Subject: Carousel cabinet for our tool stores

Hello,

We run tool and spare-parts stores inside our customers' factories. They work three shifts, and nobody treats the equipment gently. Please design a vertical carousel cabinet for us: shelf carriers travel round inside a closed housing and stop at one lit opening with a counter, called up on a touch screen. We would take 200 a year and can pay about 9,500 euros each.

The cabinet must stand under a 2.8 m ceiling, on a floor area 2.2 m wide and 1.5 m deep, and weigh no more than 800 kg empty. It has to reach its place in pieces, through a doorway 0.9 m wide and 2.0 m high.

We need at least 20 m of shelf length in all, for bins 200 mm deep and 130 mm high. Each carrier must take 70 kg, spread along its length but not always evenly from front to back. One side of the loop may be full while the other is empty. With the opening open, any shelf should arrive within 25 seconds. All picking should happen between 0.65 and 1.3 m above the floor.

People will set a 50 kg toolbox on the edge of the counter, and someone will push sideways on the top with 500 N.

The rooms are dry but dusty. Supply is a single-phase 230 V socket, and the cabinet may draw 1.5 kW. The opening must close when the store is unattended, yet in a power cut our staff must still get any item out, using hand tools at most.

Hands go in and out all day beside moving shelves. The finger gaps of ISO 13854 and the safety distances of ISO 13855 apply. If you can't meet one of them, tell us where and by how much.

Regards,
Head of store equipment

# The design

**1. Eight carriers, two levels each**

A carrier is 1,480 mm wide inside. With a floor and one shelf, eight carriers give 16 × 1.48 = 23.7 m. Six would give 17.8 m, which is too little. Ten would add one 431.8 mm pitch to the 2,540 mm height and pass the 2.8 m ceiling.

At the opening, the entry is 149 mm high below the shelf and 152 mm above it, under the lamp. Both levels have 210 mm from the raised front edge to the back wall. The bins fit. With 30 mm more in front, the end lips would pass the raised door at 10 mm, against a finger gap of 25 mm, so the carriers end 105 mm in front of their pivots.

**2. Getting deep carriers round a small wheel**

Two 16A chains run on 34-tooth sprockets of 137.6 mm pitch radius. Half a turn is 17 links, exactly one carrier pitch.

If a carrier hung directly on the chain, its back, 135 mm behind the pivot, would pass 2.6 mm from the centre plane and strike the drive shaft, whose radius is 25.4 mm. Sprockets large enough to carry the pivots 279 mm out would double the torque. I therefore hang each carrier end on two 258 mm arms, which reach from neighbouring extended chain pins to a common pivot 279 mm out.

The arms lie close against the chain to keep pin bending low. I estimate 7 N m at most; on a 7.92 mm pin (section modulus 48.8 mm³) that is about 145 MPa. Acetal rollers on the pins run in folded tracks, so the arms can't push the chain sideways.

**3. Keeping a badly loaded carrier level**

Bins on the upper shelf have their centre 12 mm above the pivot, so a free-hanging carrier would tip when loaded off centre. Each end gets a 160 mm lever, whose roller runs in a track of its own. One end's lever points forward and the other's back. Where one passes its dead point in a turn, its groove is widened and the other lever bears.

**4. One motor for both chains**

Four full carriers against four empty ones pull 4 × 70 × 9.81 = 2,747 N, or 378 N m at the sprockets. The turns and friction raise this to 464 N m. A 15:48 duplex chain brings it down to 145 N m at the gearmotor, which is rated at 400 N m. The drive chain pulls 464 / 0.1214 = 3.8 kN and breaks at 43.6 kN.

Two synchronised motors would cost more and couldn't be cranked as one. A single C45 tube, 50.8 × 12 mm, drives both sprockets. With half the torque going to the far chain it twists 0.45°, which lets that chain lag by about 1.1 mm.

The gearmotor turns at 18.7 rpm, so the chain moves at 84 mm/s and a step takes 5.1 s. The brake's 10 N m becomes 750 N m through the 75:1 gear.

**5. A frame that comes apart**

Each side is one weldment of columns, mast, rails and straight lever tracks. Cross members 1,766 mm long bolt the sides together. A fully welded frame, 980 mm deep, would not pass the 900 mm doorway. A side frame carried on its long edge is 980 mm high and about 220 mm thick over its feet.

Each mast carries one idler. Eight full carriers of about 93 kg put 3.7 kN on it; chain, arms and pretension bring that to an estimated 4.4 kN. A 12 mm seat spreads this over the 3 mm mast. The idler can rise 21 mm, which takes up 42 mm in 3,454 mm of chain, or 1.2 %.

Four diagonal ties brace the back. A 500 N push puts 920 N in one tie, or 18 MPa beside its bolt hole.

**6. The opening and its door**

The opening is 1,520 mm wide, from the counter at 757 mm to the lamp at 1,145 mm. A hinged flap would sweep the counter, so the door slides up behind the header.

Its estimated 11 kg needs 108 N × 17 mm = 1.8 N m at the pinions; the worm gearmotor gives 5 N m. A one-way clutch means the door closes by its weight alone and a hand can lift it. Its bolt locks only while powered.

A light curtain covers the opening. Soft sensing edges guard sill and door, and two photocell pairs watch for goods that stick out.

**7. Processes for 200 a year**

- **Cladding, columns, carriers, door:** DC01 sheet, laser cut and folded. Press tools wouldn't pay at this volume. Flanges stiffen the sheets, and screws sit where a driver reaches them.
- **Cladding gauge:** 1.2 mm, about 147 kg. At 2 mm it would add 98 kg and take the cabinet's estimated 705 kg past the mass limit.
- **Masts, tracks, plates, arms, levers:** S235, laser cut, then folded, drilled or welded as needed. Frame pieces are powder coated; arms, levers and take-up plates are zinc plated.
- **Lever guides in the turns:** flat bar rolled to the path.
- **Rollers and door guides:** acetal, cut from stock, because it runs dry in dust.
- **Counter top:** lacquered MDF in three lengths.

**8. Bought parts**

Chains with extended pins, sprockets, UCF210 bearing units, sealed 3208 idler bearings, dry bushes, gearmotors, inverter, controller, safety relay, light curtain, touch screen and 22 mm controls.

**9. Cables**

No cable travels with the carriers. Most control leads rise in ducts on the front columns; the motor cable runs separately, low down. Only the door edge has a moving lead, which is coiled.

**Assembly**

1. Enter the drive shaft with its sprockets in the right frame's bearing, push on the left frame, then fit five cross members and the ties.
2. Fit the idlers and the top carrier's levers, which lie behind the chains, then close the chains.
3. Pin levers and arms with their trunnions at every pivot but the top one, then add rollers and chain tracks.
4. Lower the rear carriers in through the middle, pin the top pivot, then slide the others in from the front on their hangers.
5. Fit gearmotor, electrical box, the last cross member, door unit, counter, front panels and covers.

**Service**

- The panel below the counter opens with three screws and exposes the electrical box and the motor's crank end.
- Jack screws tension the load chains and the drive chain.
- With the header off, the door motor comes out with its bracket after two screws.

**Check against the brief**

- **Room:** met. About 2,010 mm wide, 1,340 mm deep and 2,544 mm high over screw heads.
- **Mass:** to be weighed. Adding up the pieces gives an estimated 705 kg, without the shaft brake still to come.
- **Doorway:** met. A side frame passes on its long edge, 980 mm high and about 220 mm thick.
- **Shelf length and bins:** met, 23.7 m, with at least 149 mm entry height.
- **70 kg a carrier:** to be tested. The drive has margin; chain pins and shelf sag need a loaded trial. The force on levers and rollers when goods lie only at the back must be worked out first.
- **25 s:** met. Four steps take 20.5 s, which leaves 4.5 s for starting and stopping.
- **Picking height:** met, 757 to 1,145 mm.
- **Counter, 50 kg:** to be tested. At one end it makes 500 N × 350 mm = 175 N m, about 0.6 kN in the top bolt.
- **500 N at the top:** to be tested. The ties hold, but the front has none, and sway isn't calculated; that must be done before release.
- **Supply:** met. The inverter trips at 180 N m, which is 353 W at the gear shaft, and the 24 V supply gives 240 W. With the brake's 46 W that makes 639 W, so 861 W of the 1,500 W are left for losses and the shaft brake.
- **Closing and power cut:** met, but for one case. The handle needs about 19 N before losses, but the farthest carrier takes 480 turns. A door that is open when the power fails, or is lifted by hand after that, stays up on its worm gear; to be shut then, its drive needs a hand release.
- **ISO 13854:** not shown yet; the opening passes only on the estimated tilt. The raised door and the sill's soft edge are 40 mm from the carriers' end lips. Stretched chains tilt the carriers by 2.4° and push out their feet, 262 mm below the pivots, by 11 mm. That leaves 29 mm, against 25 mm, so tolerances and play must be added up and stay within 4 mm. The photocells sit behind the door posts, 25.5 mm beside the lips; on the posts' edges they would leave 10 mm. Half a millimetre is too little for sideways play, so they must move further outward.
- **ISO 13855:** missed. The curtain is 99 mm from the carriers, and 88 mm once they tilt; the standard asks for at least 100 mm, so it is 12 mm short, and more if stopping takes over 0.05 s in all. The curtain must move forward with the switch strips and header, by 12 mm, or until it stands 2,000 mm/s × the measured stopping time from the tilted carriers, if that is more. A stop of 0.2 s would ask for 400 mm and take 312 mm of the 335 mm of counter in front of the header; the counter must then grow into the 160 mm of floor depth still free, which lengthens the reach. The sensing edges stay as a second guard, and the risk assessment must accept them.
- **Dust and three shifts:** to be tested. Rollers and bushes run dry, but the air slots in the rear cover and the electrical box have no filters. They need them, with the cooling checked again, and the life of pins, bushes and rollers is still to be calculated.
- **Price:** not costed. One main motor, folded sheet and catalogue chain parts serve it, but a costing against the 9,500 euros must precede release.

**Weak spots: the first must go, the others stay open**

- The motor's brake is the only one, so a broken drive chain would free the load. This one can't stay: the drive shaft needs its own spring-applied brake for more than 464 N m, which also closes if the shaft overspeeds. It adds cost and mass, and needs a hand release for cranking.
- Carriers tilt an estimated 2.4° once the chains are fully stretched. If step 3 finds too much, the take-up must end sooner.
- The back of a carrier is about 695 mm from the counter's edge, a long reach. I must ask the buyer whether the pickers can manage it.
- The upper front panels, header and switch strips unscrew from behind the side covers, so cabinets can't stand tightly side by side. The 2.2 m floor width leaves about 95 mm at each side; unless the buyer can give more, these screws must move to the front, and the load chains' jack screws, also behind the side covers, need another way in.

**Next steps**

The model that follows has neither the shaft brake nor the new front yet, and all three steps hold up its release:

1. Choose the shaft brake and find room for it.
2. Time a loaded stop on a trial drive, then redraw the front.
3. Check the carriers' tilt on stretched chains: beyond 3.3° the finger gap is lost.

design.py (build123d, millimetres) builds the pieces and their assembly, and ends with product, the parts list, where each made piece names the folder of its shop programs. Its other words: bodies: what moves as one, the first standing still; joins: how the copies of a body hold; joints: a tree, each at 0 in the pose drawn; loops: pins that close a linkage; couples: gears, screws, belts and cables; followers: pushed along until they touch; cables: drawn only; order: each copy with the way it comes from, and how far; show: about six seconds of the product at work; carries: the load of its use; yearly: how many are made in a year; spec: the ratings, loads, sizes and flows of such a product; drives: what moves each axis; tools: tool points with their payload. Part 1 of 4:

FILE: design.py
"""Vertical carousel storage cabinet: eight shelf carriers circulate on two chains behind one lit opening."""

import math
from contextlib import contextmanager

from build123d import *


# Sheet gauges
COVER = 1.2
TRAY = 1.5
FRAME = 2
TRACK = 3
COVER_R, TRAY_R, FRAME_R = 2 * COVER, 2 * TRAY, 2 * FRAME  # inside radii of the long bends, which take a wider die
EDGE_BREAK = 0.3  # every blank is brushed on both faces before it is folded; drawn where a hand meets a cut edge

# Holes
PILOT = 3.8  # for ST4.8 screws in steel sheet
PASS = 5.3  # ST4.8 clearance
WOOD_PILOT = 2.5  # for ST3.5 screws in fibreboard
CLEAR = {3: 3.4, 4: 4.5, 5: 5.5, 6: 6.6, 8: 9, 10: 11, 12: 13.5}
PITCH = {3: 0.5, 4: 0.7, 5: 0.8, 6: 1, 8: 1.25, 10: 1.5, 12: 1.75, 14: 2}
CLINCH_HOLE = 6.4  # for M5 self-clinching nuts
DOWEL, DOWEL_HOLE, DOWEL_SLIP = 6, 5.97, 6.06  # ISO 2338: pressed, and in the piece that comes off
SWITCH_HOLE = 22.3  # IEC 60947-5-1 panel hole
SENSOR = 12  # M12 x 1 barrels

# Cabinet
HALF_W = 1000
HEIGHT = 2540
HALF_D = 490
INNER = 883  # from the middle to the columns
COLUMN_H = HEIGHT - COVER
COLUMN_FLANGE, COLUMN_SIDE = 100, 65
SEAM = 2

# Front
HEADER_Y = -HALF_D - 15
HEADER_Z = (1153, 1575)
FRONT_SCREW_Y, DRIVER_HOLE = -452, 14  # upper panels, header and strips come off by screws behind the side covers
HEADER_SCREWS = [(FRONT_SCREW_Y, z) for z in (1330, 1540)]
HEADER_NOTCH = (863, 28)  # x and width of the cable notches in its underside
FRONT_FLANGE, FRONT_RETURN = 65, 48
REVEAL = 59  # jambs and lintel end 6 from the door, and keep fingers from its racks
PANEL_Y = -HALF_D + 20
PANEL_PITCH = 321
PANEL_Z = [HEADER_Z[1] + SEAM / 2 + (k + 0.5) * PANEL_PITCH - 0.5 for k in range(3)]
PANEL_SCREW = 110  # above and below the middle
OPENING = 760  # half width
STRIP_SCREWS = [(FRONT_SCREW_Y, z) for z in (830, 1080)]
SWITCH_X = 831
SWITCH_Z = [826 + 84.5 * k for k in range(4)]
LABEL, LABEL_RISE = (90, 32, 0.8), 41
CURTAIN, CURTAIN_Y = (26, 386, 28), -479  # the light curtain's bars, behind the jambs
CURTAIN_BEAMS = dict(y=-485, d=7, pitch=10, count=38)  # holes in the jambs
CURTAIN_SCREW = (-472, 165)  # y; above and below the middle
SCREEN_AT, SCREEN, DISPLAY = (575, 1364), (386, 307, 8), (320, 236)
GLASS_ROOM = 1.2  # round the bonded glass
SCREEN_CUT, SCREEN_STUDS = (366, 287), (240, 298)
LAMP, LAMP_Y, LAMP_SCREW = (1200, 24, 8), -488, 612
LAMP_LEAD = (560, -493)
SERVICE_W, SERVICE_SCREW_Y, SERVICE_SCREW_X = 1760, -507, (-700, 0, 700)
SERVICE_PIN = (833, -478)
SERVICE_PULL = (31, 12)  # reach and height of the lip that the panel is pulled by
CATCH_X, CATCH_Z, CATCH_W, MAGNET = 350, 514, 30, (20, 6)  # hold the unscrewed panel upright

# Counter
COUNTER_Z, BOARD = 757, 15
COUNTER_Y = -840
COUNTER_HALF, COUNTER_JOINT = 975, 758
END_TOP_X, END_TOP_Y = COUNTER_JOINT + 1.5, -HALF_D - 0.5
FASCIA_HALF, FASCIA_Y, FASCIA_Z = 958, COUNTER_Y + 10, (535, COUNTER_Z - BOARD)
CHEEK_FLANGE = 36
CHEEK_BOLT_X, CHEEK_BOLT_Z = 938, (560, 675, 715)
CHEEK_BOLTS = [(CHEEK_BOLT_X, z) for z in CHEEK_BOLT_Z]
BACKING, BACKING_Z = (96, 187, 8), 637.5
FASCIA_SCREWS = [(x, FASCIA_Y + 17) for x in (-850, -600, 0, 600, 850)]
CHEEK_SCREWS = [(FASCIA_HALF - 20, y) for y in (-720, -540)]
ISOLATOR_AT = (-775, 653)  # y, z

# Side, rear and top covers
COVER_PITCH = 634.5
COVER_Z = [(k + 0.5) * COVER_PITCH + 0.8 for k in range(4)]
COVER_SCREW_Z = 230
SIDE_SCREW_Y, REAR_SCREW_X = 436, 905
INLET_AT, INLET_CUT, INLET_SCREW = (560, 140), (32.5, 24.5), 21  # IEC 60320 C20

# Load chains: ISO 606 16A on 34 teeth, so that half a turn is one carrier's pitch
CHAIN = dict(pitch=25.4, roller=15.88, inside=15.75, link=22.66, plate=3.25, height=24, pin=7.92, rows=(0,))  # link: between the outer plates
TEETH = 34
CARRIERS = 8
STEP_LINKS = TEETH // 2
STEP = STEP_LINKS * CHAIN["pitch"]
CHAIN_R = CHAIN["pitch"] / 2 / math.sin(math.pi / TEETH)
CHAIN_X = 816
SPROCKET_T = 14.6
SPROCKET_X = CHAIN_X - SPROCKET_T / 2
SPROCKET_WINDOWS = (100, 34)  # radius of their circle, size
TIP_R = CHAIN_R + 0.4 * CHAIN["roller"]
TOOTH_LEAD, TOOTH_LEAD_ANGLE = 2.5, 30  # taken off each side of a tip

# Carriers; heights are from the pivot
PAYLOAD = 70  # kg on each
PIVOT_Z = 1030  # of the carrier at the counter
CARRIER_HALF, CARRIER_LIP = 740, 756
CARRIER_Y = (-105, 135)  # shorter in front, for the finger gap at door and sill
CARRIER_Z = (-262, 123)
FLOOR_EDGE = 40
SHELF_Z, SHELF_EDGE = -37, 36
RIM = (28, 16)  # width and height of the raised front edge that holds the goods back
END_TOP = CARRIER_Z[1] - 5  # the ends' corners pass the torque tube at 10
PERFORATION = dict(x=750.5, d=5, z=-216, pitch=53, count=7)
PIVOT_HOLES = [(28, 0), (10, 30)]  # size and height in each end: room for the trunnion's weld; the welding jig's pin
SHAFT_Z = PIVOT_Z - STEP / 2
IDLER_Z = SHAFT_Z + (CARRIERS / 2 - 1) * STEP
MIDDLE_Z = (SHAFT_Z + IDLER_Z) / 2

# Suspension
# The arms lie against the chain, 5 and 12 from its plate: full carriers bend a plain chain pin with 7 N m, 145 MPa, at most.
ARM_L, ARM_T, ARM_EYES = 258, 5, (24, 40)
ARM_X = (786.5, 793.6)
PIN_BUSH = (8, 10, 5.5, 15, 1)  # bore, outside, length, flange, its thickness
PIN_WASHER, PIN_WASHER_X = (8.4, 16, 1.6), 799.7  # keeps the arms off the chain's rivet heads
PIVOT_BUSH = (20, 23, 7, 30, 1.5)
RUN_FIT, SLIP_FIT = 0.04, 0.02  # taken off journals, and off the seats of ball bearings
PRESS_FIT, HOUSING_FIT = 0.04, 0.02  # on the bushes; on the idler bearings' turning outer rings (N7)
LEAD_IN, PIN_EDGE = 0.5, 0.3
TRUNNION_X = CARRIER_HALF + FRAME
TRUNNION_PLATE, TRUNNION_RISE = (182, 104, 6), 20  # reaches toward the stiff edges of the carrier's end
TRUNNION_BOLTS = [(u, TRUNNION_RISE + v) for u in (-79, 79) for v in (-40, 40)]
TRUNNION_WINDOW, TRUNNION_WINDOW_Y = (36, 56), 51
HANGER, HANGER_NOSE = (180, 10, 4), 22  # lies on a trunnion plate's top edge, its nose against the front edge
TRUNNION_SPIGOT, TRUNNION_BODY, TRUNNION_SQUARE = 24, 30, 14
LEVER_SQUARE, SQUARE_LEAD = TRUNNION_SQUARE + 0.04, 0.8
TRUNNION_TAP = (8, 18, 6.8, 23)  # thread, its depth, drill, its depth
LEVER_X, LEVER_T, LEVER_L, LEVER_ENDS, LEVER_ANGLE = 843, 8, 160, (36, 22), 240  # steep, as a stretched chain draws the pivots inward
SPACER_X, SPACER_TUBE = ARM_X[1] + PIVOT_BUSH[2] - PIVOT_BUSH[4] + 0.2, (25, 2.2)
SPACER_L = LEVER_X - SPACER_X
ROLLER_D, ROLLER_W, ROLLER_BORE, CHAIN_ROLLER_BORE = 32, 14, 12.1, 8.05
ROLLER_X = (ARM_X[0] - ROLLER_W - 0.2, 862.5)  # on the chain pins, on the levers
COLLAR, STUD_SPIGOT, STUD_JOURNAL = 16, 10, 12
E_CLIP = (6, 0.75, 0.7)  # DIN 6799, for shafts of 7 to 9: groove, its width, ring's thickness
CLIP_12 = (11.5, 1.1, 1)  # DIN 471
CLIP_40 = (37.5, 1.85, 1.75)
CLIP_80 = (83.5, 2.65, 2.5)  # DIN 472
PIN_X, PIN_HEAD = (769.8, 832.5), (8.8, 1.85)
PIN_CLIP_X = ROLLER_X[0] - 0.15
STUD_CLIP_X = ROLLER_X[1] + ROLLER_W + 0.2
STUD_END_X = STUD_CLIP_X + 2.6
PIVOT_Y = CHAIN_R + math.sqrt(ARM_L**2 - STEP**2 / 4)

# Side frames and tracks
MAST_X = INNER + FRAME
MAST_W, MAST_TOP = 240, 2400
RAIL = (50, 30, 2)
RAIL_END = 415
FOOT = (100, 60, 6)
ANCHOR, ANCHOR_Y, LEVELLER_Y = (48, 180, 10), 335, 392  # plates outside the bottom rails, with free room above them
ANCHOR_X = MAST_X + RAIL[0] + ANCHOR[0] / 2
SEAT, SEAT_SLOT, SEAT_BOLTS = (190, 216, 12), (90, 56), 102
SEAT_X = MAST_X + TRACK
SEAT_FACE = SEAT_X + SEAT[2]
GROOVE, GUIDE_H, TURN_PLATE_W = ROLLER_D + 2, 20, 54
CHAIN_TRACK_X, CHAIN_TRACK_W = (765, 783.5), GROOVE + 2 * TRACK
FLARE = (12, 15, 30)  # the flanges run on past the web, and then open by this angle for this length
BRIDGE_Z, BRIDGE_T = (SHAFT_Z + 250, MIDDLE_Z, IDLER_Z - 250), 4
BRIDGE_X, RUNG_X, RUNG_BOLT = 797, 825, (811, 98)  # where they end; x and y of the bolts between them
BRIDGE_W = 2 * CHAIN_R - CHAIN_TRACK_W
TURN_TAILS = {-1: 15, 1: 65}  # unequal, so that a carrier's right and left rollers never cross a joint together
TRACK_SHIFT = (-80.2, -138.4)  # from the pivots' path to the rollers'
TRACK_GAP = 2  # between a straight track and a turn
CREST = math.sqrt(ARM_L**2 - CHAIN_R**2)  # height of a pivot over the sprocket's axis
TURN_STUDS = [(0, CREST + 54), *[(way * (PIVOT_Y - 45), -STEP / 2 - tail) for way, tail in TURN_TAILS.items()]]
TURN_EAR, TURN_HOLE, TURN_SLEEVE = (46, 60), 9.3, (12, 1.2, 3.5)  # sleeve: across, wall, length
TURN_TONGUE = (50, 80)  # from the idler's stub to the upper turn: length, width
FLANK_ARCS = [(309, 6), (989, 11), (410, 16), (262, 30)]  # radius and angle along the pivots' path into a turn
EASING = (24, -38, 24, 24, 0)  # on the radii down the flank where the lever passes its dead point: 4 more a side, so that the other lever bears
TAIL_Z = {way: (SHAFT_Z + STEP / 2 + TURN_TAILS[-way] + TRACK_SHIFT[1], IDLER_Z - STEP / 2 - tail + TRACK_SHIFT[1]) for way, tail in TURN_TAILS.items()}
LEVEL_Z = MIDDLE_Z + TRACK_SHIFT[1]
LEVEL_HOLE = LEVEL_Z - sum(TAIL_Z[1]) / 2  # from the middle of a straight track
BEAM, BEAM_TAB, BEAM_BOLT = (80, 30), 34, (19, 20)  # cross members; bolts behind the web, above and below the middle
BEAM_Y = 455
BEAM_Z = (48, COLUMN_H - BEAM[0] / 2)
FRONT_BEAMS = [(BEAM_Y, BEAM_Z[0]), (470, FASCIA_Z[1] - BEAM[0] / 2), (437, BEAM_Z[1])]
REAR_BEAMS = [(BEAM_Y, z) for z in (BEAM_Z[0], sum(BEAM_Z) / 2, BEAM_Z[1])]
BEAM_SCREW_X, BEAM_SCREW_IN = (-700, -100, 100, 700), 17
TIE, TIE_X, TIE_RISE = (26, 3), (40, 820), 20
TIE_RUN = (TIE_X[1] - TIE_X[0], (BEAM_Z[1] - BEAM_Z[0]) / 2 - TIE_RISE)
PANEL_SENSOR_X, GUARD_TAG = -400, (20, 2)

# Drive shaft and idlers
JOURNAL, STUB_BODY = 40, 48  # the idlers' stubs
SHAFT, SHAFT_STOCK, SHAFT_X = 50, (50.8, 12), (-946, 994)  # one tube through both bearings, its ends ground to h7
SHAFT_BORE = SHAFT_STOCK[0] - 2 * SHAFT_STOCK[1]
UCF = dict(side=143, bolts=111, flange=18, hub=(112, 40), ring=(62.5, 3, 54.6), screw=45.6, screws=(0, 120))  # UCF210
BEARING_SEAT, BEARING_SEAT_BORE, BEARING_DOWELS = (150, 180, 12), 66, [(-62, 25), (62, -25)]
DIAMOND_PIN = [(DOWEL, -10, 0), (8, 0, 2.5), (5.94, 2.5, 18.5)]  # shank, collar and head: across, from, to
DIAMOND_LAND, DIAMOND_ANGLE = 1.5, 30
SPROCKET_HUB = (90, -SPROCKET_T / 2, 50)  # across, its start from the middle of the teeth, length
SLEEVE, SLEEVE_X = (57, 3), (SPROCKET_X + SPROCKET_HUB[2], SEAT_X + UCF["ring"][1])  # from a sprocket to its bearing
TAIL_X, TAIL_COLLAR, ENCODER_SHAFT = (921, 951, 985), 32, 12
KEY, KEY_DEPTH = (14, 9, 45), 5.5  # DIN 6885 B
KEY_X = (SPROCKET_X + 2.5, SHAFT_X[1] - KEY[2] - 0.5)  # inner ends: under the load sprockets, under the chain wheel
IDLER_BEARING = (40, 80, 30.2)  # 3208-2RS
HUB, HUB_FLANGE, HUB_X, HUB_LIP = 100, (140, 10, 120), (793, 835), 72
IDLER_SPROCKET_BORE = HUB + 0.05
BEARING_X = CHAIN_X - IDLER_BEARING[2] / 2
IDLER_STUB_X = 794.5
TAKE_UP, TAKE_UP_TRAVEL, TAKE_UP_RISE = (140, 165, 10), 24, 9  # 3 down and 21 up, which is 1.2% of chain stretch
LUG = (44, 40, 12)
LUG_Z = IDLER_Z - SEAT[1] / 2 - LUG[2]
JACK_X, JACK_L = SEAT_FACE + 6.5, 60

# Gearmotor and drive chain: ISO 606 10A duplex, 3.8 kN at the worst imbalance against 43.6 kN at break
DRIVE_CHAIN = dict(pitch=15.875, roller=10.16, inside=9.4, link=13.89, plate=2, height=15, pin=5.08, rows=(-18.11 / 2, 18.11 / 2))
DRIVE_TEETH, DRIVE_LINKS, DRIVE_CENTRES = (15, 48), 112, 633.5
DRIVE_X, DRIVE_T = 961, 8.7
WHEEL_X = SEAT_X + UCF["ring"][2]  # the chain wheel's hub stops on the bearing's ring
MOTOR_HUB, WHEEL_HUB, HUB_SCREW_Z = (58, -13, 50), (90, WHEEL_X - DRIVE_X, SHAFT_X[1] - WHEEL_X), 26
MOTOR_Z = SHAFT_Z - DRIVE_CENTRES
MOTOR_PLATE, MOTOR_BOLTS, MOTOR_TRAVEL = (190, 200, 6), 116, 24
MOTOR_SHAFT, MOTOR_AXIS, GEAR_CASE_TOP = 35, -105, 114
MOTOR_LUG, MOTOR_JACK, MOTOR_LUG_Z = 58, 38, MOTOR_Z + GEAR_CASE_TOP + 14  # reach of the lug and of its screw from the mast
ENCODER_X, ENCODER_STAY = 953, 80

# Door
DOOR_Y, DOOR_T, DOOR_HALF = -440, 14, 792
SILL_Y = DOOR_Y + DOOR_T
DOOR_TRAVEL, DOOR_EDGE, DOOR_H = 400, 10, 403
EDGE_HALF, EDGE_GAP = COUNTER_JOINT - 3, 2  # the sensing edges of door and sill, which stay apart when the door is shut
DOOR_Z = COUNTER_Z + DOOR_TRAVEL  # its lower edge, raised
STIFFENER, STIFFENER_Z, DOOR_GRIP, DOOR_GRIP_X = (1510, 50), 110, (120, 24), 250
POST_Y, POST_X, POST_MIDDLE, POST_L = -421.5, 778, 1170.5, 850
POST_SCREWS = [(-404, POST_MIDDLE + z) for z in (-385, 0, 385)]
DOOR_GUIDE, DOOR_GROOVE = (28, 23, 840), 15
DOOR_GUIDE_SCREW_X, DOOR_GUIDE_SCREWS, DOOR_SENSORS = 800, (-365, -45, 45, 365), (-393, 393)
DOOR_STOPS = [(784.5, z) for z in (-406, 406)]  # screws across the grooves: under the shut door, and 4 over the open one
GUIDE_HOLES = [(DOOR_GUIDE_SCREW_X, z) for z in DOOR_GUIDE_SCREWS] + DOOR_STOPS
GUARD, GUARD_TAB, GUARD_Y = (12, 32, 20), 1.5, -416.5
GUARD_Z = [POST_MIDDLE + z for z in DOOR_GUIDE_SCREWS[:2]]
DOOR_BOLT = (20, 38)
MODULE, PINION_TEETH, PINION_X, PINION_W = 2, 17, 760, 20
RACK_X, RACK_T, RACK_LINE, RACK_TEETH, RACK_PLAY = 763, 12, 12, 70, 0.2  # six modules wide, between the jamb and the door's guide
RACK_ENDS = (-2 * math.pi * MODULE, (RACK_TEETH - 3) * math.pi * MODULE)
PINION_R = MODULE * PINION_TEETH / 2
PINION_AT = (DOOR_Y - RACK_LINE - PINION_R, 1185)  # y, z
DOOR_SHAFT, DOOR_SHAFT_HALF = 12, 829
COUPLING_X, HUB_SCREW = DOOR_SHAFT_HALF - 13, 6
SCREW_SEAT = (5.2, 1.5)  # drilled, so that the set screws drive by their shape and time the two pinions
SCREW_SEATS = [(PINION_X - HUB_SCREW, 1), (HUB_SCREW - PINION_X, -1), (-COUPLING_X - HUB_SCREW, 1)]  # along the shaft, side
SHAFT_PLATE_X, SHAFT_PLATE_T, SHAFT_BUSH = 809, 4, (12, 14, 7, 20, 1)
COUPLING_SLOT, COUPLING_HUB_SCREW = (5, 13, 16), 21  # width, from, to
DOOR_MOTOR_X, BRACKET_FOOT, BRACKET_Z = 847, 29, (-28, 46)
BRACKET_SCREWS = [(19, v) for v in (-21, 37)]  # in from the motor's face, above its axis
DOOR_MOTOR_HOLES = [(u, v) for u in (-15, 15) for v in (-13, 35)]

# Electrical box; places in it are from the middle of its back wall
BOX, BOX_X, BOX_Y = (960, 246, 140), -300, -292
BEARER, BEARER_X = (50, 4), (BEAM_SCREW_X[0], BEAM_SCREW_X[2])
BOX_Z = BEAM_Z[0] + BEAM[0] / 2 + BEARER[1] + TRAY + BOX[1] / 2
BOX_SCREW_W = (50, 110)
LID_FLANGE, LID_PLAY, LID_SCREW = (700, 22), 0.4, (320, 130)
LID_FACE = BOX[2] + 2 * TRAY
DIN_RAIL, DIN_V, DIN_SCREWS = (-290, 230), 25, (-280, 220)  # EN 60715 TH35
DIN_UNITS = {  # place, width, height, depth
    "Terminal row": (-215, 90, 56, 45),
    "Controller": (-90, 130, 90, 75),
    "Safety relay": (-1, 45, 100, 112),
    "Power supply": (55, 63, 125, 113),
    "Contactor": (115, 45, 78, 86),
    "Breaker": (170, 36, 85, 70),
}
INVERTER, INVERTER_AT = (80, 140, 125), (310, 25)
RESISTOR, RESISTOR_AT = (40, 140, 20), (420, 25)
UNIT_EAR = 8  # from a unit's end to its screw
PCB, PCB_AT, PCB_HOLES, PCB_LIFT = (110, 80, 1.6), (-380, 25), (100, 70), 10
PCB_CORNER, PCB_HOLE = 3, 3.2
PCB_PLUGS = {"supply": (-25, 31), "commands": (15, 31), "door": (-25, -31), "lamp": (15, -31)}
EARTH_AT = (-250, -90)
FRAME_EARTH, COUNTER_EARTH, COVER_EARTH = (-410, 150), (-670, 600), (640, 140)  # y, z of studs on a column and a cheek; x, z of a bolt in the vented cover
GROMMET = 40
GROMMETS = [(1, -80, 105), (1, -80, 45), (-1, -80, 105)]  # end of the box, height, depth: signals, power, signals
DUCT, DUCT_AT, DUCT_Z = 40, (INNER - 20, -457), (190, 565)
MAST_DUCT, FLOOR_DUCT_Y = (-MAST_X - RAIL[0] / 2, -(MAST_W + DUCT) / 2), 255
CRANK_ROD, CRANK, CRANK_BEND = 12, (170, 100, 100), 24  # stem, throw, handle
CRANK_AT, CRANK_CLIPS = (-150, 105), (30, 120)

ALONG_X, ALONG_Y = (0, 90, 0), (90, 0, 0)
ON_BASE = (Align.CENTER, Align.CENTER, Align.MIN)
BELOW = (Align.CENTER, Align.CENTER, Align.MAX)


# Shapes that several pieces share


def folded(face, t, r=None):
    """Section of a sheet folded at right angles: one face runs through the corners, the metal lies to its left; inside radii are r, or else t."""
    face, r = [Vector(p) for p in face], r or t
    left = [(b - a).normalized().rotate(Axis.Z, 90) for a, b in zip(face, face[1:])]
    back = [face[0] + left[0] * t, *(p + (u + v) * t for p, u, v in zip(face[1:], left, left[1:])), face[-1] + left[-1] * t]
    with BuildSketch() as section:
        Polygon(*face, *reversed(back), align=None)
        for on_face, on_back, u, v in zip(face[1:], back[1:], left, left[1:]):
            outside, inside = (on_face, on_back) if u.cross(v).Z > 0 else (on_back, on_face)
            fillet(section.vertices().sort_by_distance(inside)[0], r)
            fillet(section.vertices().sort_by_distance(outside)[0], r + t)
    return section.sketch


def flanged(width, t, r, first, second):
    """Section of a sheet with a flange at one edge or both."""
    face = [(width / 2, -first)] * bool(first) + [(width / 2, 0), (-width / 2, 0)] + [(-width / 2, -second)] * bool(second)
    return folded(face, t, r)


def pan(width, height, t, top=0, bottom=0, left=0, right=0, span=None, r=None):
    """A sheet with its face on z = 0 and flanges folded back (forward, if negative). span shortens the top and bottom flanges."""
    x0, x1, y0, y1 = (way * (size / 2 - bool(flange) * ((r or t) + t * (1.5 if flange > 0 else 0.5)))  # the corners are relieved past the bends
                      for way, size, flange in ((-1, width, left), (1, width, right), (-1, height, bottom), (1, height, top)))
    with BuildPart() as sheet:
        with Locations(((x0 + x1) / 2, (y0 + y1) / 2)):
            Box(x1 - x0, y1 - y0, t, align=BELOW)
        if top or bottom:
            extrude(Plane.YZ.offset(-span / 2 if span else x0) * flanged(height, t, r, top, bottom), span or x1 - x0, dir=(1, 0, 0))
        if left or right:
            extrude(Plane.XZ.offset(-y0) * flanged(width, t, r, right, left), y1 - y0, dir=(0, 1, 0))
    return sheet.part


def deburred(sheet, t, edge_break):
    """A sheet with its cut edges broken on both faces; with no break, it is as the laser leaves it."""
    with BuildPart() as piece:
        add(sheet)
        across = piece.edges().filter_by(lambda edge: abs(edge.length - t) < 0.001)
        screw_holes = piece.edges().filter_by(lambda edge: edge.is_closed and round(2 * edge.radius, 1) <= CLEAR[6])  # threads and clinch nuts need the full wall
        cut_faces = piece.faces().filter_by(lambda face: any(edge in across for edge in face.edges()))
        if edge_break:
            chamfer([edge for edge in cut_faces.edges() if edge not in across and edge not in screw_holes], edge_break)
    return piece.part


def turned(steps, bore=0, edge=LEAD_IN):
    """Half section of a shaft from its steps (diameter, from, to), chamfered at both ends."""
    outline = [(d / 2, z) for d, start, end in steps for z in (start, end)]
    (r0, z0), (r1, z1) = outline[0], outline[-1]
    with BuildSketch(Plane.XZ) as half:
        Polygon((bore / 2, z0), (r0 - edge, z0), (r0, z0 + edge), *outline[1:-1], (r1, z1 - edge), (r1 - edge, z1), (bore / 2, z1), align=None)
    return half.sketch


def toothed(chain, teeth):
    """Outline of an ISO 606 sprocket, with a tooth gap on +x."""
    pitch_r, seat, flank = chain["pitch"] / 2 / math.sin(math.pi / teeth), 0.505 * chain["roller"], 0.12 * chain["roller"] * (teeth + 2)
    tip_r = pitch_r + 0.4 * chain["roller"]
    normal = Vector(-1, 0).rotate(Axis.Z, 45 / teeth - 70)
    end, centre = Vector(pitch_r, 0) + normal * seat, Vector(pitch_r, 0) + normal * (seat + flank)
    lean = math.atan2(centre.Y, centre.X) - math.acos((centre.length**2 + tip_r**2 - flank**2) / (2 * centre.length * tip_r))
    tip = Vector(tip_r, 0).rotate(Axis.Z, math.degrees(lean))
    with BuildLine() as tooth:
        ThreePointArc((end.X, -end.Y), (pitch_r - seat, 0), end)
        RadiusArc(end, tip, -flank)
        RadiusArc((tip.X, -tip.Y), (end.X, -end.Y), -flank)
        Line(tip, Vector(tip.X, -tip.Y).rotate(Axis.Z, 360 / teeth))
    return Face(Wire([edge.rotate(Axis.Z, 360 * k / teeth) for k in range(teeth) for edge in tooth.edges()]))


def turn_arcs(shift=0, eased=0):
    """Radius and angle of each arc of a turn, `shift` outside the pivots' path and eased outward (1) or inward (-1); the crown joins the two flanks."""
    heading, y = 0, PIVOT_Y
    for radius, angle in FLANK_ARCS:
        y -= radius * (math.cos(math.radians(heading)) - math.cos(math.radians(heading + angle)))
        heading += angle
    half = [(radius + shift, angle) for radius, angle in (*FLANK_ARCS, (y / math.cos(math.radians(heading)), 90 - heading))]
    return half + [(radius + eased * more, angle) for (radius, angle), more in zip(reversed(half), EASING)]


def turn_band(inner, outer, eased=0):
    """A band along the pivots' path over the top of a sprocket, between two offsets from it."""
    with BuildSketch() as band:
        with BuildLine():
            ends = []
            for shift in (inner, outer):
                edge = first = Line((-PIVOT_Y - shift, -STEP / 2 - TURN_TAILS[-1]), (-PIVOT_Y - shift, -STEP / 2))
                for radius, angle in turn_arcs(shift, eased):
                    edge = JernArc(edge @ 1, edge % 1, radius, -angle)
                ends.append((first @ 0, Line(edge @ 1, edge @ 1 - (0, TURN_TAILS[1])) @ 1))
            for across in zip(*ends):
                Line(*across)
        make_face()
    return band.sketch


def chain_pins(chain, teeth, centres, links):
    """The pins of a closed chain, clockwise from the left of its lower sprocket, which lies at the origin."""
    pitch = chain["pitch"]
    lower, upper = (pitch / 2 / math.sin(math.pi / n) for n in teeth)
    lean = math.degrees(math.asin((upper - lower) / centres))
    run, wrap = centres * math.cos(math.radians(lean)) / pitch, teeth[1] * (0.5 + lean / 180)
    pins = []
    for n in range(links):
        if n < run:
            pins.append(Vector(-lower, n * pitch).rotate(Axis.Z, lean))
        elif n < run + wrap:
            pins.append(Vector(0, centres) + Vector(-upper, 0).rotate(Axis.Z, lean - (n - run) * 360 / teeth[1]))
        elif n < 2 * run + wrap:
            pins.append(Vector(lower, (2 * run + wrap - n) * pitch).rotate(Axis.Z, -lean))
        else:
            pins.append(Vector(-lower, 0).rotate(Axis.Z, lean + (links - n) * 360 / teeth[0]))
    return pins


LOAD_PINS = chain_pins(CHAIN, (TEETH, TEETH), IDLER_Z - SHAFT_Z, CARRIERS * STEP_LINKS)
DRIVE_PINS = chain_pins(DRIVE_CHAIN, DRIVE_TEETH, DRIVE_CENTRES, DRIVE_LINKS)


# Side frames: each is one weldment of columns, mast, rails and tracks


def panel_screws(z):
    return [(FRONT_SCREW_Y, z + way * PANEL_SCREW) for way in (-1, 1)]


def column(front):
    """The right front corner, with its origin at the foot of the inner front edge; holes for the front or the rear of the cabinet."""
    width = HALF_W - INNER
    face = [(0, COLUMN_FLANGE), (0, 0), (width, 0), (width, COLUMN_SIDE)]
    cover_screws = [z + way * COVER_SCREW_Z for z in COVER_Z for way in (-1, 1)]
    front_screws = HEADER_SCREWS + STRIP_SCREWS + [screw for z in PANEL_Z for screw in panel_screws(z)]
    with BuildPart() as corner:
        extrude(folded(face, FRAME, FRAME_R), COLUMN_H, dir=(0, 0, 1))
        with BuildSketch(Plane.YZ):
            with Locations(*[(HALF_D - y + BEAM_BOLT[0], z + way * BEAM_BOLT[1]) for y, z in (FRONT_BEAMS if front else REAR_BEAMS) for way in (-1, 1)]):
                Circle(CLEAR[8] / 2)
            if front:
                with Locations(*[(HALF_D + y, z) for y, z in front_screws]):
                    Circle(CLEAR[6] / 2)  # M5, with room to set the seams
                with Locations(*[(HALF_D + y, z) for y, z in POST_SCREWS]):
                    Circle(PASS / 2)
        extrude(amount=FRAME, mode=Mode.SUBTRACT)
        with BuildSketch(Plane.YZ.offset(width)):
            with Locations(*[(HALF_D - SIDE_SCREW_Y, z) for z in cover_screws]):
                Circle(PILOT / 2)
            if front:
                with Locations(*[(HALF_D + y, z) for y, z in front_screws]):
                    Circle(DRIVER_HOLE / 2)
        extrude(amount=-FRAME, mode=Mode.SUBTRACT)
        with BuildSketch(Plane.XZ):
            with Locations(*[(x - INNER, z) for x, z in (CHEEK_BOLTS if front else [(REAR_SCREW_X, z) for z in cover_screws])]):
                Circle((CLEAR[8] if front else PILOT) / 2)
        extrude(amount=-FRAME, mode=Mode.SUBTRACT)
    return corner.part


def make_front_right_column():
    return column(front=True)


def make_front_left_column():
    return mirror(column(front=True), Plane.YZ)


def make_rear_left_column():
    return column(front=False)


def make_rear_right_column():
    return mirror(column(front=False), Plane.YZ)


def make_mast(edge_break=EDGE_BREAK):
    """Its origin is on the floor; z = 0 is the face toward the carriers."""
    with BuildPart() as mast:
        with Locations((0, (RAIL[1] + MAST_TOP) / 2)):
            add(pan(MAST_W, MAST_TOP - RAIL[1], TRACK, left=RAIL[0], right=RAIL[0]))
        with BuildSketch():
            with Locations((0, IDLER_Z + TAKE_UP_RISE), (0, MOTOR_Z)):
                SlotOverall(*SEAT_SLOT, rotation=90)
            for z, spacing in ((SHAFT_Z, UCF["bolts"]), (IDLER_Z, SEAT_BOLTS)):
                with Locations((0, z)), GridLocations(spacing, spacing, 2, 2):
                    Circle(8)
            with Locations((0, SHAFT_Z)):
                Circle(BEARING_SEAT_BORE / 2)
                with Locations(*[(-u, v) for u, v in BEARING_DOWELS]):
                    Circle(DIAMOND_PIN[1][0] / 2 + 1)
                with Locations((0, ENCODER_STAY)):
                    Circle(CLEAR[5] / 2)
            with Locations((0, SHAFT_Z - CREST), (0, IDLER_Z + CREST)):
                Circle(25)  # for the spanner on the levers' bolts
            with Locations(*[(0, (low + high) / 2) for low, high in zip(BRIDGE_Z, BRIDGE_Z[1:])]):
                RectangleRounded(160, 320, 30)
            with Locations((0, MOTOR_Z)):
                with GridLocations(MOTOR_BOLTS, MOTOR_BOLTS, 2, 2):
                    SlotCenterToCenter(MOTOR_TRAVEL, CLEAR[10], rotation=90)
        extrude(amount=-TRACK, mode=Mode.SUBTRACT)
    return deburred(mast.part, TRACK, edge_break)


def rail(length):
    with BuildPart() as tube:
        with BuildSketch(Plane.YZ):
            RectangleRounded(RAIL[1], RAIL[0], 2 * RAIL[2])
            RectangleRounded(RAIL[1] - 2 * RAIL[2], RAIL[0] - 2 * RAIL[2], RAIL[2], mode=Mode.SUBTRACT)
        extrude(amount=length / 2, both=True)
    return tube.part


def make_long_rail():
    return rail(2 * RAIL_END)


def make_short_rail():
    return rail(RAIL_END - MAST_W / 2)


def make_foot():
    with BuildPart() as foot:
        with BuildSketch():
            RectangleRounded(*FOOT[:2], 3)
            with Locations((0, SERVICE_PIN[1] + HALF_D - FOOT[1] / 2)):
                Circle(DOWEL_HOLE / 2, mode=Mode.SUBTRACT)  # pin for the service panel
        extrude(amount=FOOT[2])
    return foot.part


def make_anchor_plate():
    """Its origin is the levelling screw; the frame is set plumb on these, shimmed under its rails and anchored."""
    with BuildPart() as plate:
        with BuildSketch():
            with Locations((0, HALF_D - FRAME - LEVELLER_Y)):
                Rectangle(*ANCHOR[:2], align=(Align.CENTER, Align.MAX))
            Circle(6, mode=Mode.SUBTRACT)  # M12
            with Locations((0, ANCHOR_Y - LEVELLER_Y)):
                Circle(CLEAR[12] / 2, mode=Mode.SUBTRACT)  # M12 floor anchor
        extrude(amount=ANCHOR[2])
    return plate.part


def make_backing():
    """Lies in a front column and carries the counter's bolts out to its corners."""
    with BuildPart() as plate:
        with BuildSketch():
            RectangleRounded(*BACKING[:2], 5)
            with Locations(*[(0, z - BACKING_Z) for z in CHEEK_BOLT_Z]):
                Circle(4, mode=Mode.SUBTRACT)  # M8
        extrude(amount=BACKING[2])
    return plate.part


def make_seat():
    """Carries a take-up plate and its jack lug, and spreads their load to the mast's flanges; its slot guides the idler's stub."""
    with BuildPart() as seat:
        with BuildSketch():
            RectangleRounded(*SEAT[:2], 8)
            with Locations((0, TAKE_UP_RISE)):
                SlotCenterToCenter(TAKE_UP_TRAVEL, STUB_BODY + 0.5, rotation=90, mode=Mode.SUBTRACT)
            with GridLocations(SEAT_BOLTS, SEAT_BOLTS, 2, 2):
                Circle(6, mode=Mode.SUBTRACT)  # M12
        extrude(amount=SEAT[2])
    return seat.part


def make_bearing_seat():
    """Backs the mast behind a UCF210 bearing unit, and takes its bolts, its dowel and its diamond pin."""
    with BuildPart() as seat:
        with BuildSketch():
            RectangleRounded(*BEARING_SEAT[:2], 20)
            Circle(BEARING_SEAT_BORE / 2, mode=Mode.SUBTRACT)
            with GridLocations(UCF["bolts"], UCF["bolts"], 2, 2):
                Circle(7, mode=Mode.SUBTRACT)  # M14
            with Locations(*BEARING_DOWELS):
                Circle(DOWEL_HOLE / 2, mode=Mode.SUBTRACT)
            with Locations((0, ENCODER_STAY)):
                Circle(2.5, mode=Mode.SUBTRACT)  # M5
        extrude(amount=BEARING_SEAT[2])
    return seat.part


def make_motor_plate():
    with BuildPart() as plate:
        with BuildSketch():
            RectangleRounded(*MOTOR_PLATE[:2], 8)
            SlotOverall(*SEAT_SLOT, rotation=90, mode=Mode.SUBTRACT)
            with GridLocations(MOTOR_BOLTS, MOTOR_BOLTS, 2, 2):
                SlotCenterToCenter(MOTOR_TRAVEL, CLEAR[10], rotation=90, mode=Mode.SUBTRACT)  # to tension the drive chain
        extrude(amount=MOTOR_PLATE[2])
    return plate.part


def jack_lug(reach, screw):
    with BuildPart() as lug:
        with BuildSketch():
            Rectangle(reach, LUG[0], align=(Align.MIN, Align.CENTER))
            with Locations((screw, 0)):
                Circle(6, mode=Mode.SUBTRACT)  # M12
        extrude(amount=LUG[2])
    return lug.part


def make_jack_lug():
    """Welded to the mast below and to the seat's lower edge at both sides, clear of its thread."""
    return jack_lug(LUG[1], JACK_X - SEAT_X)


def make_motor_lug():
    """Its screw pushes the gearmotor down its slots, and holds it there against the drive chain's pull."""
    return jack_lug(MOTOR_LUG, MOTOR_JACK)


def make_bridge():
    """Holds the chain tracks off the mast."""
    with BuildPart() as bridge:
        with BuildSketch():
            Rectangle(MAST_X - BRIDGE_X, BRIDGE_W, align=(Align.MAX, Align.CENTER))
            with Locations(((BRIDGE_X - MAST_X) / 2, 0)):
                RectangleRounded(52, 150, 10, mode=Mode.SUBTRACT)
            with Locations((RUNG_BOLT[0] - MAST_X, 0)), GridLocations(0, 2 * RUNG_BOLT[1], 1, 2):
                Circle(CLEAR[8] / 2, mode=Mode.SUBTRACT)
        extrude(amount=BRIDGE_T)
    return bridge.part


def make_rung():
    """Joins the front and the rear chain track, and is bolted to a bridge."""
    with BuildPart() as rung:
        with BuildSketch():
            Rectangle(RUNG_X - CHAIN_TRACK_X[0], BRIDGE_W, align=(Align.MAX, Align.CENTER))
            RectangleRounded(64, 160, 10, mode=Mode.SUBTRACT)
            with Locations((RUNG_BOLT[0] - RUNG_X, 0)), GridLocations(0, 2 * RUNG_BOLT[1], 1, 2):
                Circle(CLEAR[8] / 2, mode=Mode.SUBTRACT)
        extrude(amount=BRIDGE_T)
    return rung.part


def make_chain_track():
    """Runs from one sprocket's axis to the other's; beyond them its flanges flare, and catch a roller while the teeth still hold its pin."""
    depth, half, (run, angle, lead) = CHAIN_TRACK_X[1] - CHAIN_TRACK_X[0], (IDLER_Z - SHAFT_Z) / 2, FLARE
    with BuildPart() as track:
        add(pan(CHAIN_TRACK_W, 2 * (half - run), TRACK, left=depth, right=depth))
        with BuildSketch(Plane.XY.offset(-depth)):
            with BuildLine():
                ends = []
                for x, radius in ((GROOVE / 2, 2 * TRACK), (GROOVE / 2 + TRACK, TRACK)):
                    straight = Line((x, half - run), (x, half))
                    bend = JernArc(straight @ 1, (0, 1), radius, -angle)
                    ends.append((straight @ 0, PolarLine(bend @ 1, lead, 90 - angle) @ 1))
                for across in zip(*ends):
                    Line(*across)
            make_face()
            mirror(about=Plane.YZ)
            mirror(about=Plane.XZ)
        extrude(amount=depth - 2.5 * TRACK)
    return track.part


def make_straight_track():
    """Guides the levers' rollers between the turns."""
    with BuildPart() as track:
        add(pan(GROOVE + 2 * TRACK, TAIL_Z[1][1] - TAIL_Z[1][0] - 2 * TRACK_GAP, TRACK, left=GUIDE_H + TRACK, right=GUIDE_H + TRACK))
        with Locations((0, LEVEL_HOLE)):
            Hole(SENSOR / 2)  # M12 x 1, for the level sensor
    return track.part


def eared_turn():
    with BuildPart() as plate:
        extrude(turn_band(-TURN_PLATE_W / 2, TURN_PLATE_W / 2), TRACK, dir=(0, 0, 1))
        with BuildSketch():
            with Locations(*[(u, v - TAKE_UP_RISE) for u, v in TURN_STUDS]):
                RectangleRounded(*TURN_EAR, 4)
        extrude(amount=TRACK)
    return plate.part


def make_turn_plate():
    """A lower turn, fixed on three studs."""
    with BuildPart() as plate:
        add(eared_turn())
        with Locations(*TURN_STUDS):
            Hole(TURN_HOLE / 2)
    return plate.part


def make_upper_turn_plate():
    """Its tongue hangs on the idler's stub, so it rises with the take-up; it slides on three sleeved studs."""
    with BuildPart() as plate:
        add(eared_turn())
        with BuildSketch():
            with Locations(Location(-Vector(TRACK_SHIFT), LEVER_ANGLE - 180)):
                Circle(TURN_TONGUE[1] / 2)
                Rectangle(*TURN_TONGUE, align=(Align.MIN, Align.CENTER))
                Circle(STUB_BODY / 2 + 0.15, mode=Mode.SUBTRACT)
        extrude(amount=TRACK)
        with BuildSketch():
            with Locations(*[(u, v - TAKE_UP_RISE) for u, v in TURN_STUDS]):
                SlotCenterToCenter(TAKE_UP_TRAVEL, TURN_SLEEVE[0] + 0.4, rotation=90)
        extrude(amount=TRACK, mode=Mode.SUBTRACT)
    return plate.part


def tube(outside, wall, length):
    with BuildPart() as piece:
        with BuildSketch():
            Circle(outside / 2)
            Circle(outside / 2 - wall, mode=Mode.SUBTRACT)
        extrude(amount=length)
    return piece.part


def make_turn_sleeve():
    return tube(*TURN_SLEEVE)


def make_inner_guide():
    with BuildPart() as guide:
        extrude(turn_band(-GROOVE / 2 - TRACK, -GROOVE / 2, eased=-1), GUIDE_H, dir=(0, 0, -1))
    return guide.part


def make_outer_guide():
    with BuildPart() as guide:
        extrude(turn_band(GROOVE / 2, GROOVE / 2 + TRACK, eased=1), GUIDE_H, dir=(0, 0, -1))
    return guide.part


def make_cross_member(edge_break=EDGE_BREAK):
    with BuildPart() as beam:
        add(pan(2 * INNER, BEAM[0], FRAME, BEAM[1], BEAM[1], BEAM_TAB, BEAM_TAB))
        with BuildSketch(Plane.YZ):
            with Locations((-BEAM_BOLT[1], -BEAM_BOLT[0]), (BEAM_BOLT[1], -BEAM_BOLT[0])):
                Circle(CLEAR[8] / 2)
        extrude(amount=INNER, both=True, mode=Mode.SUBTRACT)
        with BuildSketch():
            with GridLocations(2 * TIE_X[0], 0, 2, 1):
                Circle(CLEAR[8] / 2)
            with GridLocations(2 * TIE_X[1], 2 * TIE_RISE, 2, 2):
                Circle(CLEAR[8] / 2)
            with Locations((PANEL_SENSOR_X, 0)):
                Circle(SENSOR / 2 + 0.15)
        extrude(amount=-FRAME, mode=Mode.SUBTRACT)
        with Locations(*[(x, BEAM[0] / 2, -BEAM_SCREW_IN) for x in BEAM_SCREW_X]):
            Cylinder(PILOT / 2, 3 * FRAME, rotation=ALONG_Y, mode=Mode.SUBTRACT)
        with Locations(*[(x, -BEAM[0] / 2, -BEAM_SCREW_IN) for x in BEAM_SCREW_X]):
            Cylinder(6, 3 * FRAME, rotation=ALONG_Y, mode=Mode.SUBTRACT)  # for the screwdriver
    return deburred(beam.part, FRAME, edge_break)


def make_tie():
    length = math.hypot(*TIE_RUN)
    with BuildPart() as tie:
        with BuildSketch():
            SlotCenterToCenter(length, TIE[0])
            with GridLocations(length, 0, 2, 1):
                Circle(CLEAR[8] / 2, mode=Mode.SUBTRACT)
        extrude(amount=TIE[1])
    return tie.part


# Drive shaft and idlers; turned pieces are drawn with z as the cabinet's x, from their inner end


def from_end(*steps):
    """Steps (diameter, to) that follow each other from the first one's start."""
    start = steps[0]
    ends = [start, *(to for _, to in steps[1:])]
    return [(d, low - start, high - start) for (d, _), low, high in zip(steps[1:], ends, ends[1:])]


SEAT_D, HOUSING_D = JOURNAL - SLIP_FIT, IDLER_BEARING[1] - HOUSING_FIT
TAIL_STUB = from_end(TAIL_X[0], (SHAFT_BORE - 0.25, -SHAFT_X[0]), (TAIL_COLLAR, TAIL_X[1]), (ENCODER_SHAFT - SLIP_FIT, TAIL_X[2]))
IDLER_STUB = from_end(IDLER_STUB_X, (SEAT_D, BEARING_X - CLIP_40[1]), (CLIP_40[0], BEARING_X), (SEAT_D, BEARING_X + IDLER_BEARING[2]),
                      (STUB_BODY, SEAT_FACE), (JOURNAL, SEAT_FACE + TAKE_UP[2] - 3))
IDLER_HUB = from_end(HUB_X[0], (HUB, SPROCKET_X + SPROCKET_T), (HUB_FLANGE[0], HUB_X[1]))
HUB_BORE = from_end(HUB_X[0], (HOUSING_D, BEARING_X - CLIP_80[1]), (CLIP_80[0], BEARING_X), (HOUSING_D, BEARING_X + IDLER_BEARING[2]), (HUB_LIP, HUB_X[1]))


def make_tail_stub():
    """Bonded into the torque tube's left end; it turns only the encoder."""
    with BuildPart() as stub:
        revolve(turned(TAIL_STUB, edge=1), Axis.Z)
    return stub.part


TORQUE_TUBE = [(SHAFT - SLIP_FIT, SHAFT_X[0], -SPROCKET_X), (SHAFT_STOCK[0], -SPROCKET_X, SPROCKET_X), (SHAFT - SLIP_FIT, SPROCKET_X, SHAFT_X[1])]
KEYWAYS = [(1, KEY_X[0]), (1, -KEY_X[0] - KEY[2]), (1, KEY_X[1]), (-1, KEY_X[1])]  # side, the key's left end


def make_torque_tube():
    """The drive shaft, without a joint or a weld; the load sprockets' keyways are cut in line, and time the two chains."""
    with BuildPart() as shaft:
        revolve(turned(TORQUE_TUBE, SHAFT_BORE, edge=PIN_EDGE), Axis.Z)
        for side, start in KEYWAYS:
            with BuildSketch(Plane.YZ.offset(side * (SHAFT / 2 - KEY_DEPTH))):
                with Locations((0, start + KEY[2] / 2)):
                    SlotCenterToCenter(KEY[2], KEY[0], rotation=90)
            extrude(amount=side * KEY[1], mode=Mode.SUBTRACT)
    return shaft.part


def make_shaft_sleeve():
    return tube(*SLEEVE, SLEEVE_X[1] - SLEEVE_X[0])


def make_idler_stub():
    with BuildPart() as stub:
        revolve(turned(IDLER_STUB, edge=1), Axis.Z)
    return stub.part


def make_idler_hub():
    with BuildPart() as hub:
        revolve(turned(IDLER_HUB, edge=1), Axis.Z)
        for d, start, end in HUB_BORE:
            with Locations((0, 0, start)):
                Cylinder(d / 2, end - start, align=ON_BASE, mode=Mode.SUBTRACT)
        Cone(HOUSING_D / 2 + 1, HOUSING_D / 2, 1, align=ON_BASE, mode=Mode.SUBTRACT)
        with PolarLocations(HUB_FLANGE[2] / 2, 6):
            Hole(4)  # M8
    return hub.part


def make_take_up_plate():
    with BuildPart() as plate:
        with BuildSketch():
            with Locations((0, -TAKE_UP_RISE)):
                RectangleRounded(*TAKE_UP[:2], 8)
                with GridLocations(SEAT_BOLTS, SEAT_BOLTS, 2, 2):
                    SlotCenterToCenter(TAKE_UP_TRAVEL, CLEAR[12], rotation=90, mode=Mode.SUBTRACT)
            Circle(JOURNAL / 2 + 0.15, mode=Mode.SUBTRACT)
        extrude(amount=TAKE_UP[2])
    return plate.part


# Suspension

TRUNNION = from_end(TRUNNION_X, (TRUNNION_SPIGOT, TRUNNION_X + TRUNNION_PLATE[2]), (TRUNNION_BODY, ARM_X[0] - PIVOT_BUSH[4] - 0.1),
                    (PIVOT_BUSH[0] - RUN_FIT, LEVER_X + LEVER_T - 0.3))
CHAIN_PIN = from_end(PIN_X[0], (CHAIN["pin"], PIN_CLIP_X - E_CLIP[1]), (E_CLIP[0], PIN_CLIP_X), (CHAIN["pin"], PIN_X[1] - PIN_HEAD[1]), (PIN_HEAD[0], PIN_X[1]))
ROLLER_STUD = from_end(LEVER_X + 2, (STUD_SPIGOT, LEVER_X + LEVER_T), (COLLAR, ROLLER_X[1] - 0.2), (STUD_JOURNAL - RUN_FIT, STUD_CLIP_X),
                       (CLIP_12[0], STUD_CLIP_X + CLIP_12[1]), (STUD_JOURNAL - RUN_FIT, STUD_END_X))


def plain_roller(bore):
    with BuildPart() as roller:
        revolve(turned([(ROLLER_D, 0, ROLLER_W)], bore, edge=1), Axis.Z)
    return roller.part


def make_roller():
    return plain_roller(ROLLER_BORE)


def make_chain_roller():
    return plain_roller(CHAIN_ROLLER_BORE)


def eyed(length, first, second):
    """A bar that tapers from one round end to the other."""
    lean = math.asin((first - second) / 2 / length)
    side = Vector(math.sin(lean), math.cos(lean))
    a, b = side * first / 2, Vector(length, 0) + side * second / 2
    with BuildSketch() as bar:
        Polygon(a, (a.X, -a.Y), (b.X, -b.Y), b, align=None)
        Circle(first / 2)
        with Locations((length, 0)):
            Circle(second / 2)
    return bar.sketch


def make_arm():
    with BuildPart() as arm:
        extrude(eyed(ARM_L, *ARM_EYES), ARM_T, dir=(0, 0, 1))
        Hole(PIN_BUSH[1] / 2)
        with Locations((ARM_L, 0)):
            Hole(PIVOT_BUSH[1] / 2)
    return arm.part


def make_trunnion():
    length, (d, threaded, drill, drilled) = TRUNNION[-1][2], TRUNNION_TAP
    with BuildPart() as trunnion:
        revolve(turned(TRUNNION), Axis.Z)
        with BuildSketch(Plane.XY.offset(LEVER_X - TRUNNION_X)):
            Circle(TRUNNION_BODY / 2)
            Rectangle(TRUNNION_SQUARE, TRUNNION_SQUARE, mode=Mode.SUBTRACT)
        extrude(amount=LEVER_T, mode=Mode.SUBTRACT)
        with Locations((0, 0, length)), PolarLocations(TRUNNION_SQUARE / 2, 4):
            Box(SQUARE_LEAD * math.sqrt(2), TRUNNION_BODY, SQUARE_LEAD * math.sqrt(2), rotation=(0, 45, 0), mode=Mode.SUBTRACT)  # lead-in of the square
        with Locations((0, 0, length)):
            Cylinder(d / 2, threaded, align=BELOW, mode=Mode.SUBTRACT)
            Cylinder(drill / 2, drilled, align=BELOW, mode=Mode.SUBTRACT)
    return trunnion.part

def make_trunnion_plate():
    """Welded to its trunnion in a jig that holds the square and two of the tapped holes."""
    with BuildPart() as plate:
        with BuildSketch():
            with Locations((0, TRUNNION_RISE)):
                RectangleRounded(*TRUNNION_PLATE[:2], 12)
            Circle(TRUNNION_SPIGOT / 2 + 0.1, mode=Mode.SUBTRACT)
            with Locations((0, TRUNNION_RISE)), GridLocations(2 * TRUNNION_WINDOW_Y, 0, 2, 1):
                RectangleRounded(*TRUNNION_WINDOW, 12, mode=Mode.SUBTRACT)
            with Locations(*TRUNNION_BOLTS):
                Circle(3, mode=Mode.SUBTRACT)  # M6
        extrude(amount=TRUNNION_PLATE[2])
    return plate.part


def make_spacer():
    """The hub of a lever: it leads the trunnion into the square, and keeps the arms in place."""
    return tube(*SPACER_TUBE, SPACER_L)


def make_lever():
    """Keeps a carrier level. One end's lever points forward and the other's back, so one of them always bears on its track."""
    with BuildPart() as lever:
        extrude(eyed(LEVER_L, *LEVER_ENDS), LEVER_T, dir=(0, 0, 1))
        Box(LEVER_SQUARE, LEVER_SQUARE, LEVER_T, align=ON_BASE, mode=Mode.SUBTRACT)
        with Locations((LEVER_L, 0)):
            Hole(STUD_SPIGOT / 2 + 0.1)
    return lever.part


def make_roller_stud():
    with BuildPart() as stud:
        revolve(turned(ROLLER_STUD, edge=PIN_EDGE), Axis.Z)
    return stud.part


# Carriers: each is one weldment, drawn about its pivot


def make_carrier_body():
    front, back, foot, floor = CARRIER_Y[0] + TRAY, CARRIER_Y[1], CARRIER_Z[0] + TRAY, CARRIER_Z[0] + FLOOR_EDGE - TRAY
    rim, deck = front + RIM[0] - 2 * TRAY, floor - RIM[1]
    face = [(front + 14, foot), (front, foot), (front, floor), (rim, floor), (rim, deck), (back, deck), (back, CARRIER_Z[1]), (back - 25, CARRIER_Z[1])]
    with BuildPart() as body:
        extrude(Plane.YZ * folded(face, TRAY, TRAY_R), CARRIER_HALF, both=True)
    return body.part


def make_shelf():
    front, back, foot = CARRIER_Y[0], CARRIER_Y[1] - TRAY, SHELF_Z - SHELF_EDGE
    rim, deck = front + RIM[0], SHELF_Z - RIM[1]
    face = [(back, deck - 15), (back, deck), (rim, deck), (rim, SHELF_Z), (front, SHELF_Z), (front, foot), (front + 14, foot)]
    with BuildPart() as shelf:
        extrude(Plane.YZ * folded(face, TRAY, TRAY_R), CARRIER_HALF, both=True)
    return shelf.part


def make_right_carrier_end():
    face = [(0, CARRIER_Y[1]), (0, CARRIER_Y[0] - FRAME), (CARRIER_LIP - CARRIER_HALF, CARRIER_Y[0] - FRAME)]
    with BuildPart() as end:
        extrude(Plane.XY.offset(CARRIER_Z[0]) * folded(face, FRAME), END_TOP - CARRIER_Z[0], dir=(0, 0, 1))
        with BuildSketch(Plane.YZ):
            with Locations(*TRUNNION_BOLTS):
                Circle(CLEAR[6] / 2)
            for d, z in PIVOT_HOLES:
                with Locations((0, z)):
                    Circle(d / 2)
        extrude(amount=FRAME, mode=Mode.SUBTRACT)
        with BuildSketch(Plane.XZ.offset(-CARRIER_Y[0])):
            with Locations(*[(PERFORATION["x"] - CARRIER_HALF, PERFORATION["z"] + k * PERFORATION["pitch"]) for k in range(PERFORATION["count"])]):
                Circle(PERFORATION["d"] / 2)
        extrude(amount=FRAME, mode=Mode.SUBTRACT)
    return end.part


def make_left_carrier_end():
    return mirror(make_right_carrier_end(), Plane.YZ)


def make_hanger():
    """A carrier slides in on its two hangers like a drawer, and hangs on them with its bolt holes in line."""
    (length, width, thick), edge, top = HANGER, -TRUNNION_PLATE[0] / 2, TRUNNION_RISE + TRUNNION_PLATE[1] / 2
    with BuildPart() as hanger:
        with BuildSketch():
            with Locations((edge - width, top + width)):
                Rectangle(length, width, align=(Align.MIN, Align.MAX))
                Rectangle(width, width + HANGER_NOSE, align=(Align.MIN, Align.MAX))
        extrude(amount=thick)
    return hanger.part


# Door


def make_door_leaf():
    """Its left flange ends short, so that the bolt can pass over the bottom flange; the grips open into the lower stiffener."""
    relief = TRAY_R + 1.5 * TRAY
    with BuildPart() as leaf:
        with Locations((relief / 2, 0)):
            add(pan(2 * DOOR_HALF - relief, DOOR_H, TRAY, top=DOOR_T, bottom=DOOR_T, right=DOOR_T, r=TRAY_R))
        with Locations((-DOOR_HALF / 2, 0)):
            add(pan(DOOR_HALF, DOOR_H - 32, TRAY, left=DOOR_T, r=TRAY_R))
        with BuildSketch():
            with Locations((0, -STIFFENER_Z)), GridLocations(2 * DOOR_GRIP_X, 0, 2, 1):
                SlotOverall(*DOOR_GRIP)
        extrude(amount=-TRAY, mode=Mode.SUBTRACT)
    return leaf.part


def make_door_stiffener():
    with BuildPart() as channel:
        add(pan(*STIFFENER, COVER, top=DOOR_T - TRAY, bottom=DOOR_T - TRAY, r=COVER_R))
    return channel.part


def make_rack():
    """Its origin is the middle of a tooth gap, on the pitch line; the teeth point to -x."""
    pitch, slope = math.pi * MODULE, math.tan(math.radians(20))
    gap = pitch / 4 + RACK_PLAY / 2
    flanks = [(-MODULE, -gap - MODULE * slope), (1.25 * MODULE, -gap + 1.25 * MODULE * slope), (1.25 * MODULE, gap - 1.25 * MODULE * slope), (-MODULE, gap + MODULE * slope)]
    teeth = [(x, y + k * pitch) for k in range(-2, RACK_TEETH - 2) for x, y in flanks][2:-2]
    low, high = RACK_ENDS
    with BuildPart() as rack:
        with BuildSketch():
            Polygon((RACK_LINE, high), (1.25 * MODULE, high), *reversed(teeth), (1.25 * MODULE, low), (RACK_LINE, low), align=None)
        extrude(amount=RACK_T)
    return rack.part


def make_door_post():
    """The right post about its mid height; the left one is the same, turned over."""
    face = [(INNER, 28), (INNER, 0), (POST_X, 0)]
    with BuildPart() as post:
        extrude(folded([(x - INNER, y) for x, y in reversed(face)], FRAME), POST_L / 2, both=True)
        with BuildSketch(Plane.YZ):
            with Locations(*[(y - POST_Y, z - POST_MIDDLE) for y, z in POST_SCREWS]):
                Circle(PILOT / 2)
        extrude(amount=-FRAME, mode=Mode.SUBTRACT)
        with BuildSketch(Plane.XZ):
            with Locations(*[(x - INNER, z) for x, z in GUIDE_HOLES]):
                Circle(PASS / 2)
            with Locations(*[(DOOR_MOTOR_X - w - INNER, POST_MIDDLE - PINION_AT[1] - v) for w, v in BRACKET_SCREWS]):
                Circle(PILOT / 2)
        extrude(amount=-FRAME, mode=Mode.SUBTRACT)
    return post.part


def make_door_guide():
    """Its origin is the middle of the edge that lies on the post, at the groove's mouth."""
    with BuildPart() as guide:
        Box(*DOOR_GUIDE, align=(Align.MIN, Align.MAX, Align.CENTER))
        with Locations((0, -DOOR_GUIDE[1] / 2)):
            Box(DOOR_GROOVE, DOOR_GROOVE, DOOR_GUIDE[2], align=(Align.MIN, Align.CENTER, Align.CENTER), mode=Mode.SUBTRACT)
        with Locations(*[(x - POST_X, 0, z) for x, z in GUIDE_HOLES]):
            Cylinder(PILOT / 2, 3 * DOOR_GUIDE[1], rotation=ALONG_Y, mode=Mode.SUBTRACT)
        with Locations(*[(0, -DOOR_GUIDE[1] / 2, z) for z in DOOR_SENSORS]):
            Cylinder(SENSOR / 2, 3 * DOOR_GUIDE[0], rotation=ALONG_X, mode=Mode.SUBTRACT)  # M12 x 1
    return guide.part


SHAFT_REACH = POST_Y - PINION_AT[0]


def make_shaft_plate():
    """Takes a bush of the door shaft."""
    with BuildPart() as plate:
        with BuildSketch():
            with Locations((SHAFT_REACH, 0)):
                Rectangle(SHAFT_REACH + 20, 44, align=(Align.MAX, Align.CENTER))
            Circle(SHAFT_BUSH[1] / 2, mode=Mode.SUBTRACT)
        extrude(amount=SHAFT_PLATE_T)
    return plate.part


def make_motor_bracket():
    """z = 0 is the door motor's face. Two screws from the front free it with the motor, whose hub slides out of the coupling."""
    with BuildPart() as bracket:
        extrude(Plane.XZ.offset(-BRACKET_Z[0]) * folded([(24, 0), (-SHAFT_REACH, 0), (-SHAFT_REACH, -BRACKET_FOOT)], TRACK), BRACKET_Z[1] - BRACKET_Z[0], dir=(0, 1, 0))
        Hole(5)
        with Locations(*DOOR_MOTOR_HOLES):
            Hole(CLEAR[4] / 2)
        with BuildSketch(Plane.YZ.offset(-SHAFT_REACH)):
            with Locations(*[(v, -w) for w, v in BRACKET_SCREWS]):
                Circle(PASS / 2)
        extrude(amount=TRACK, mode=Mode.SUBTRACT)
    return bracket.part
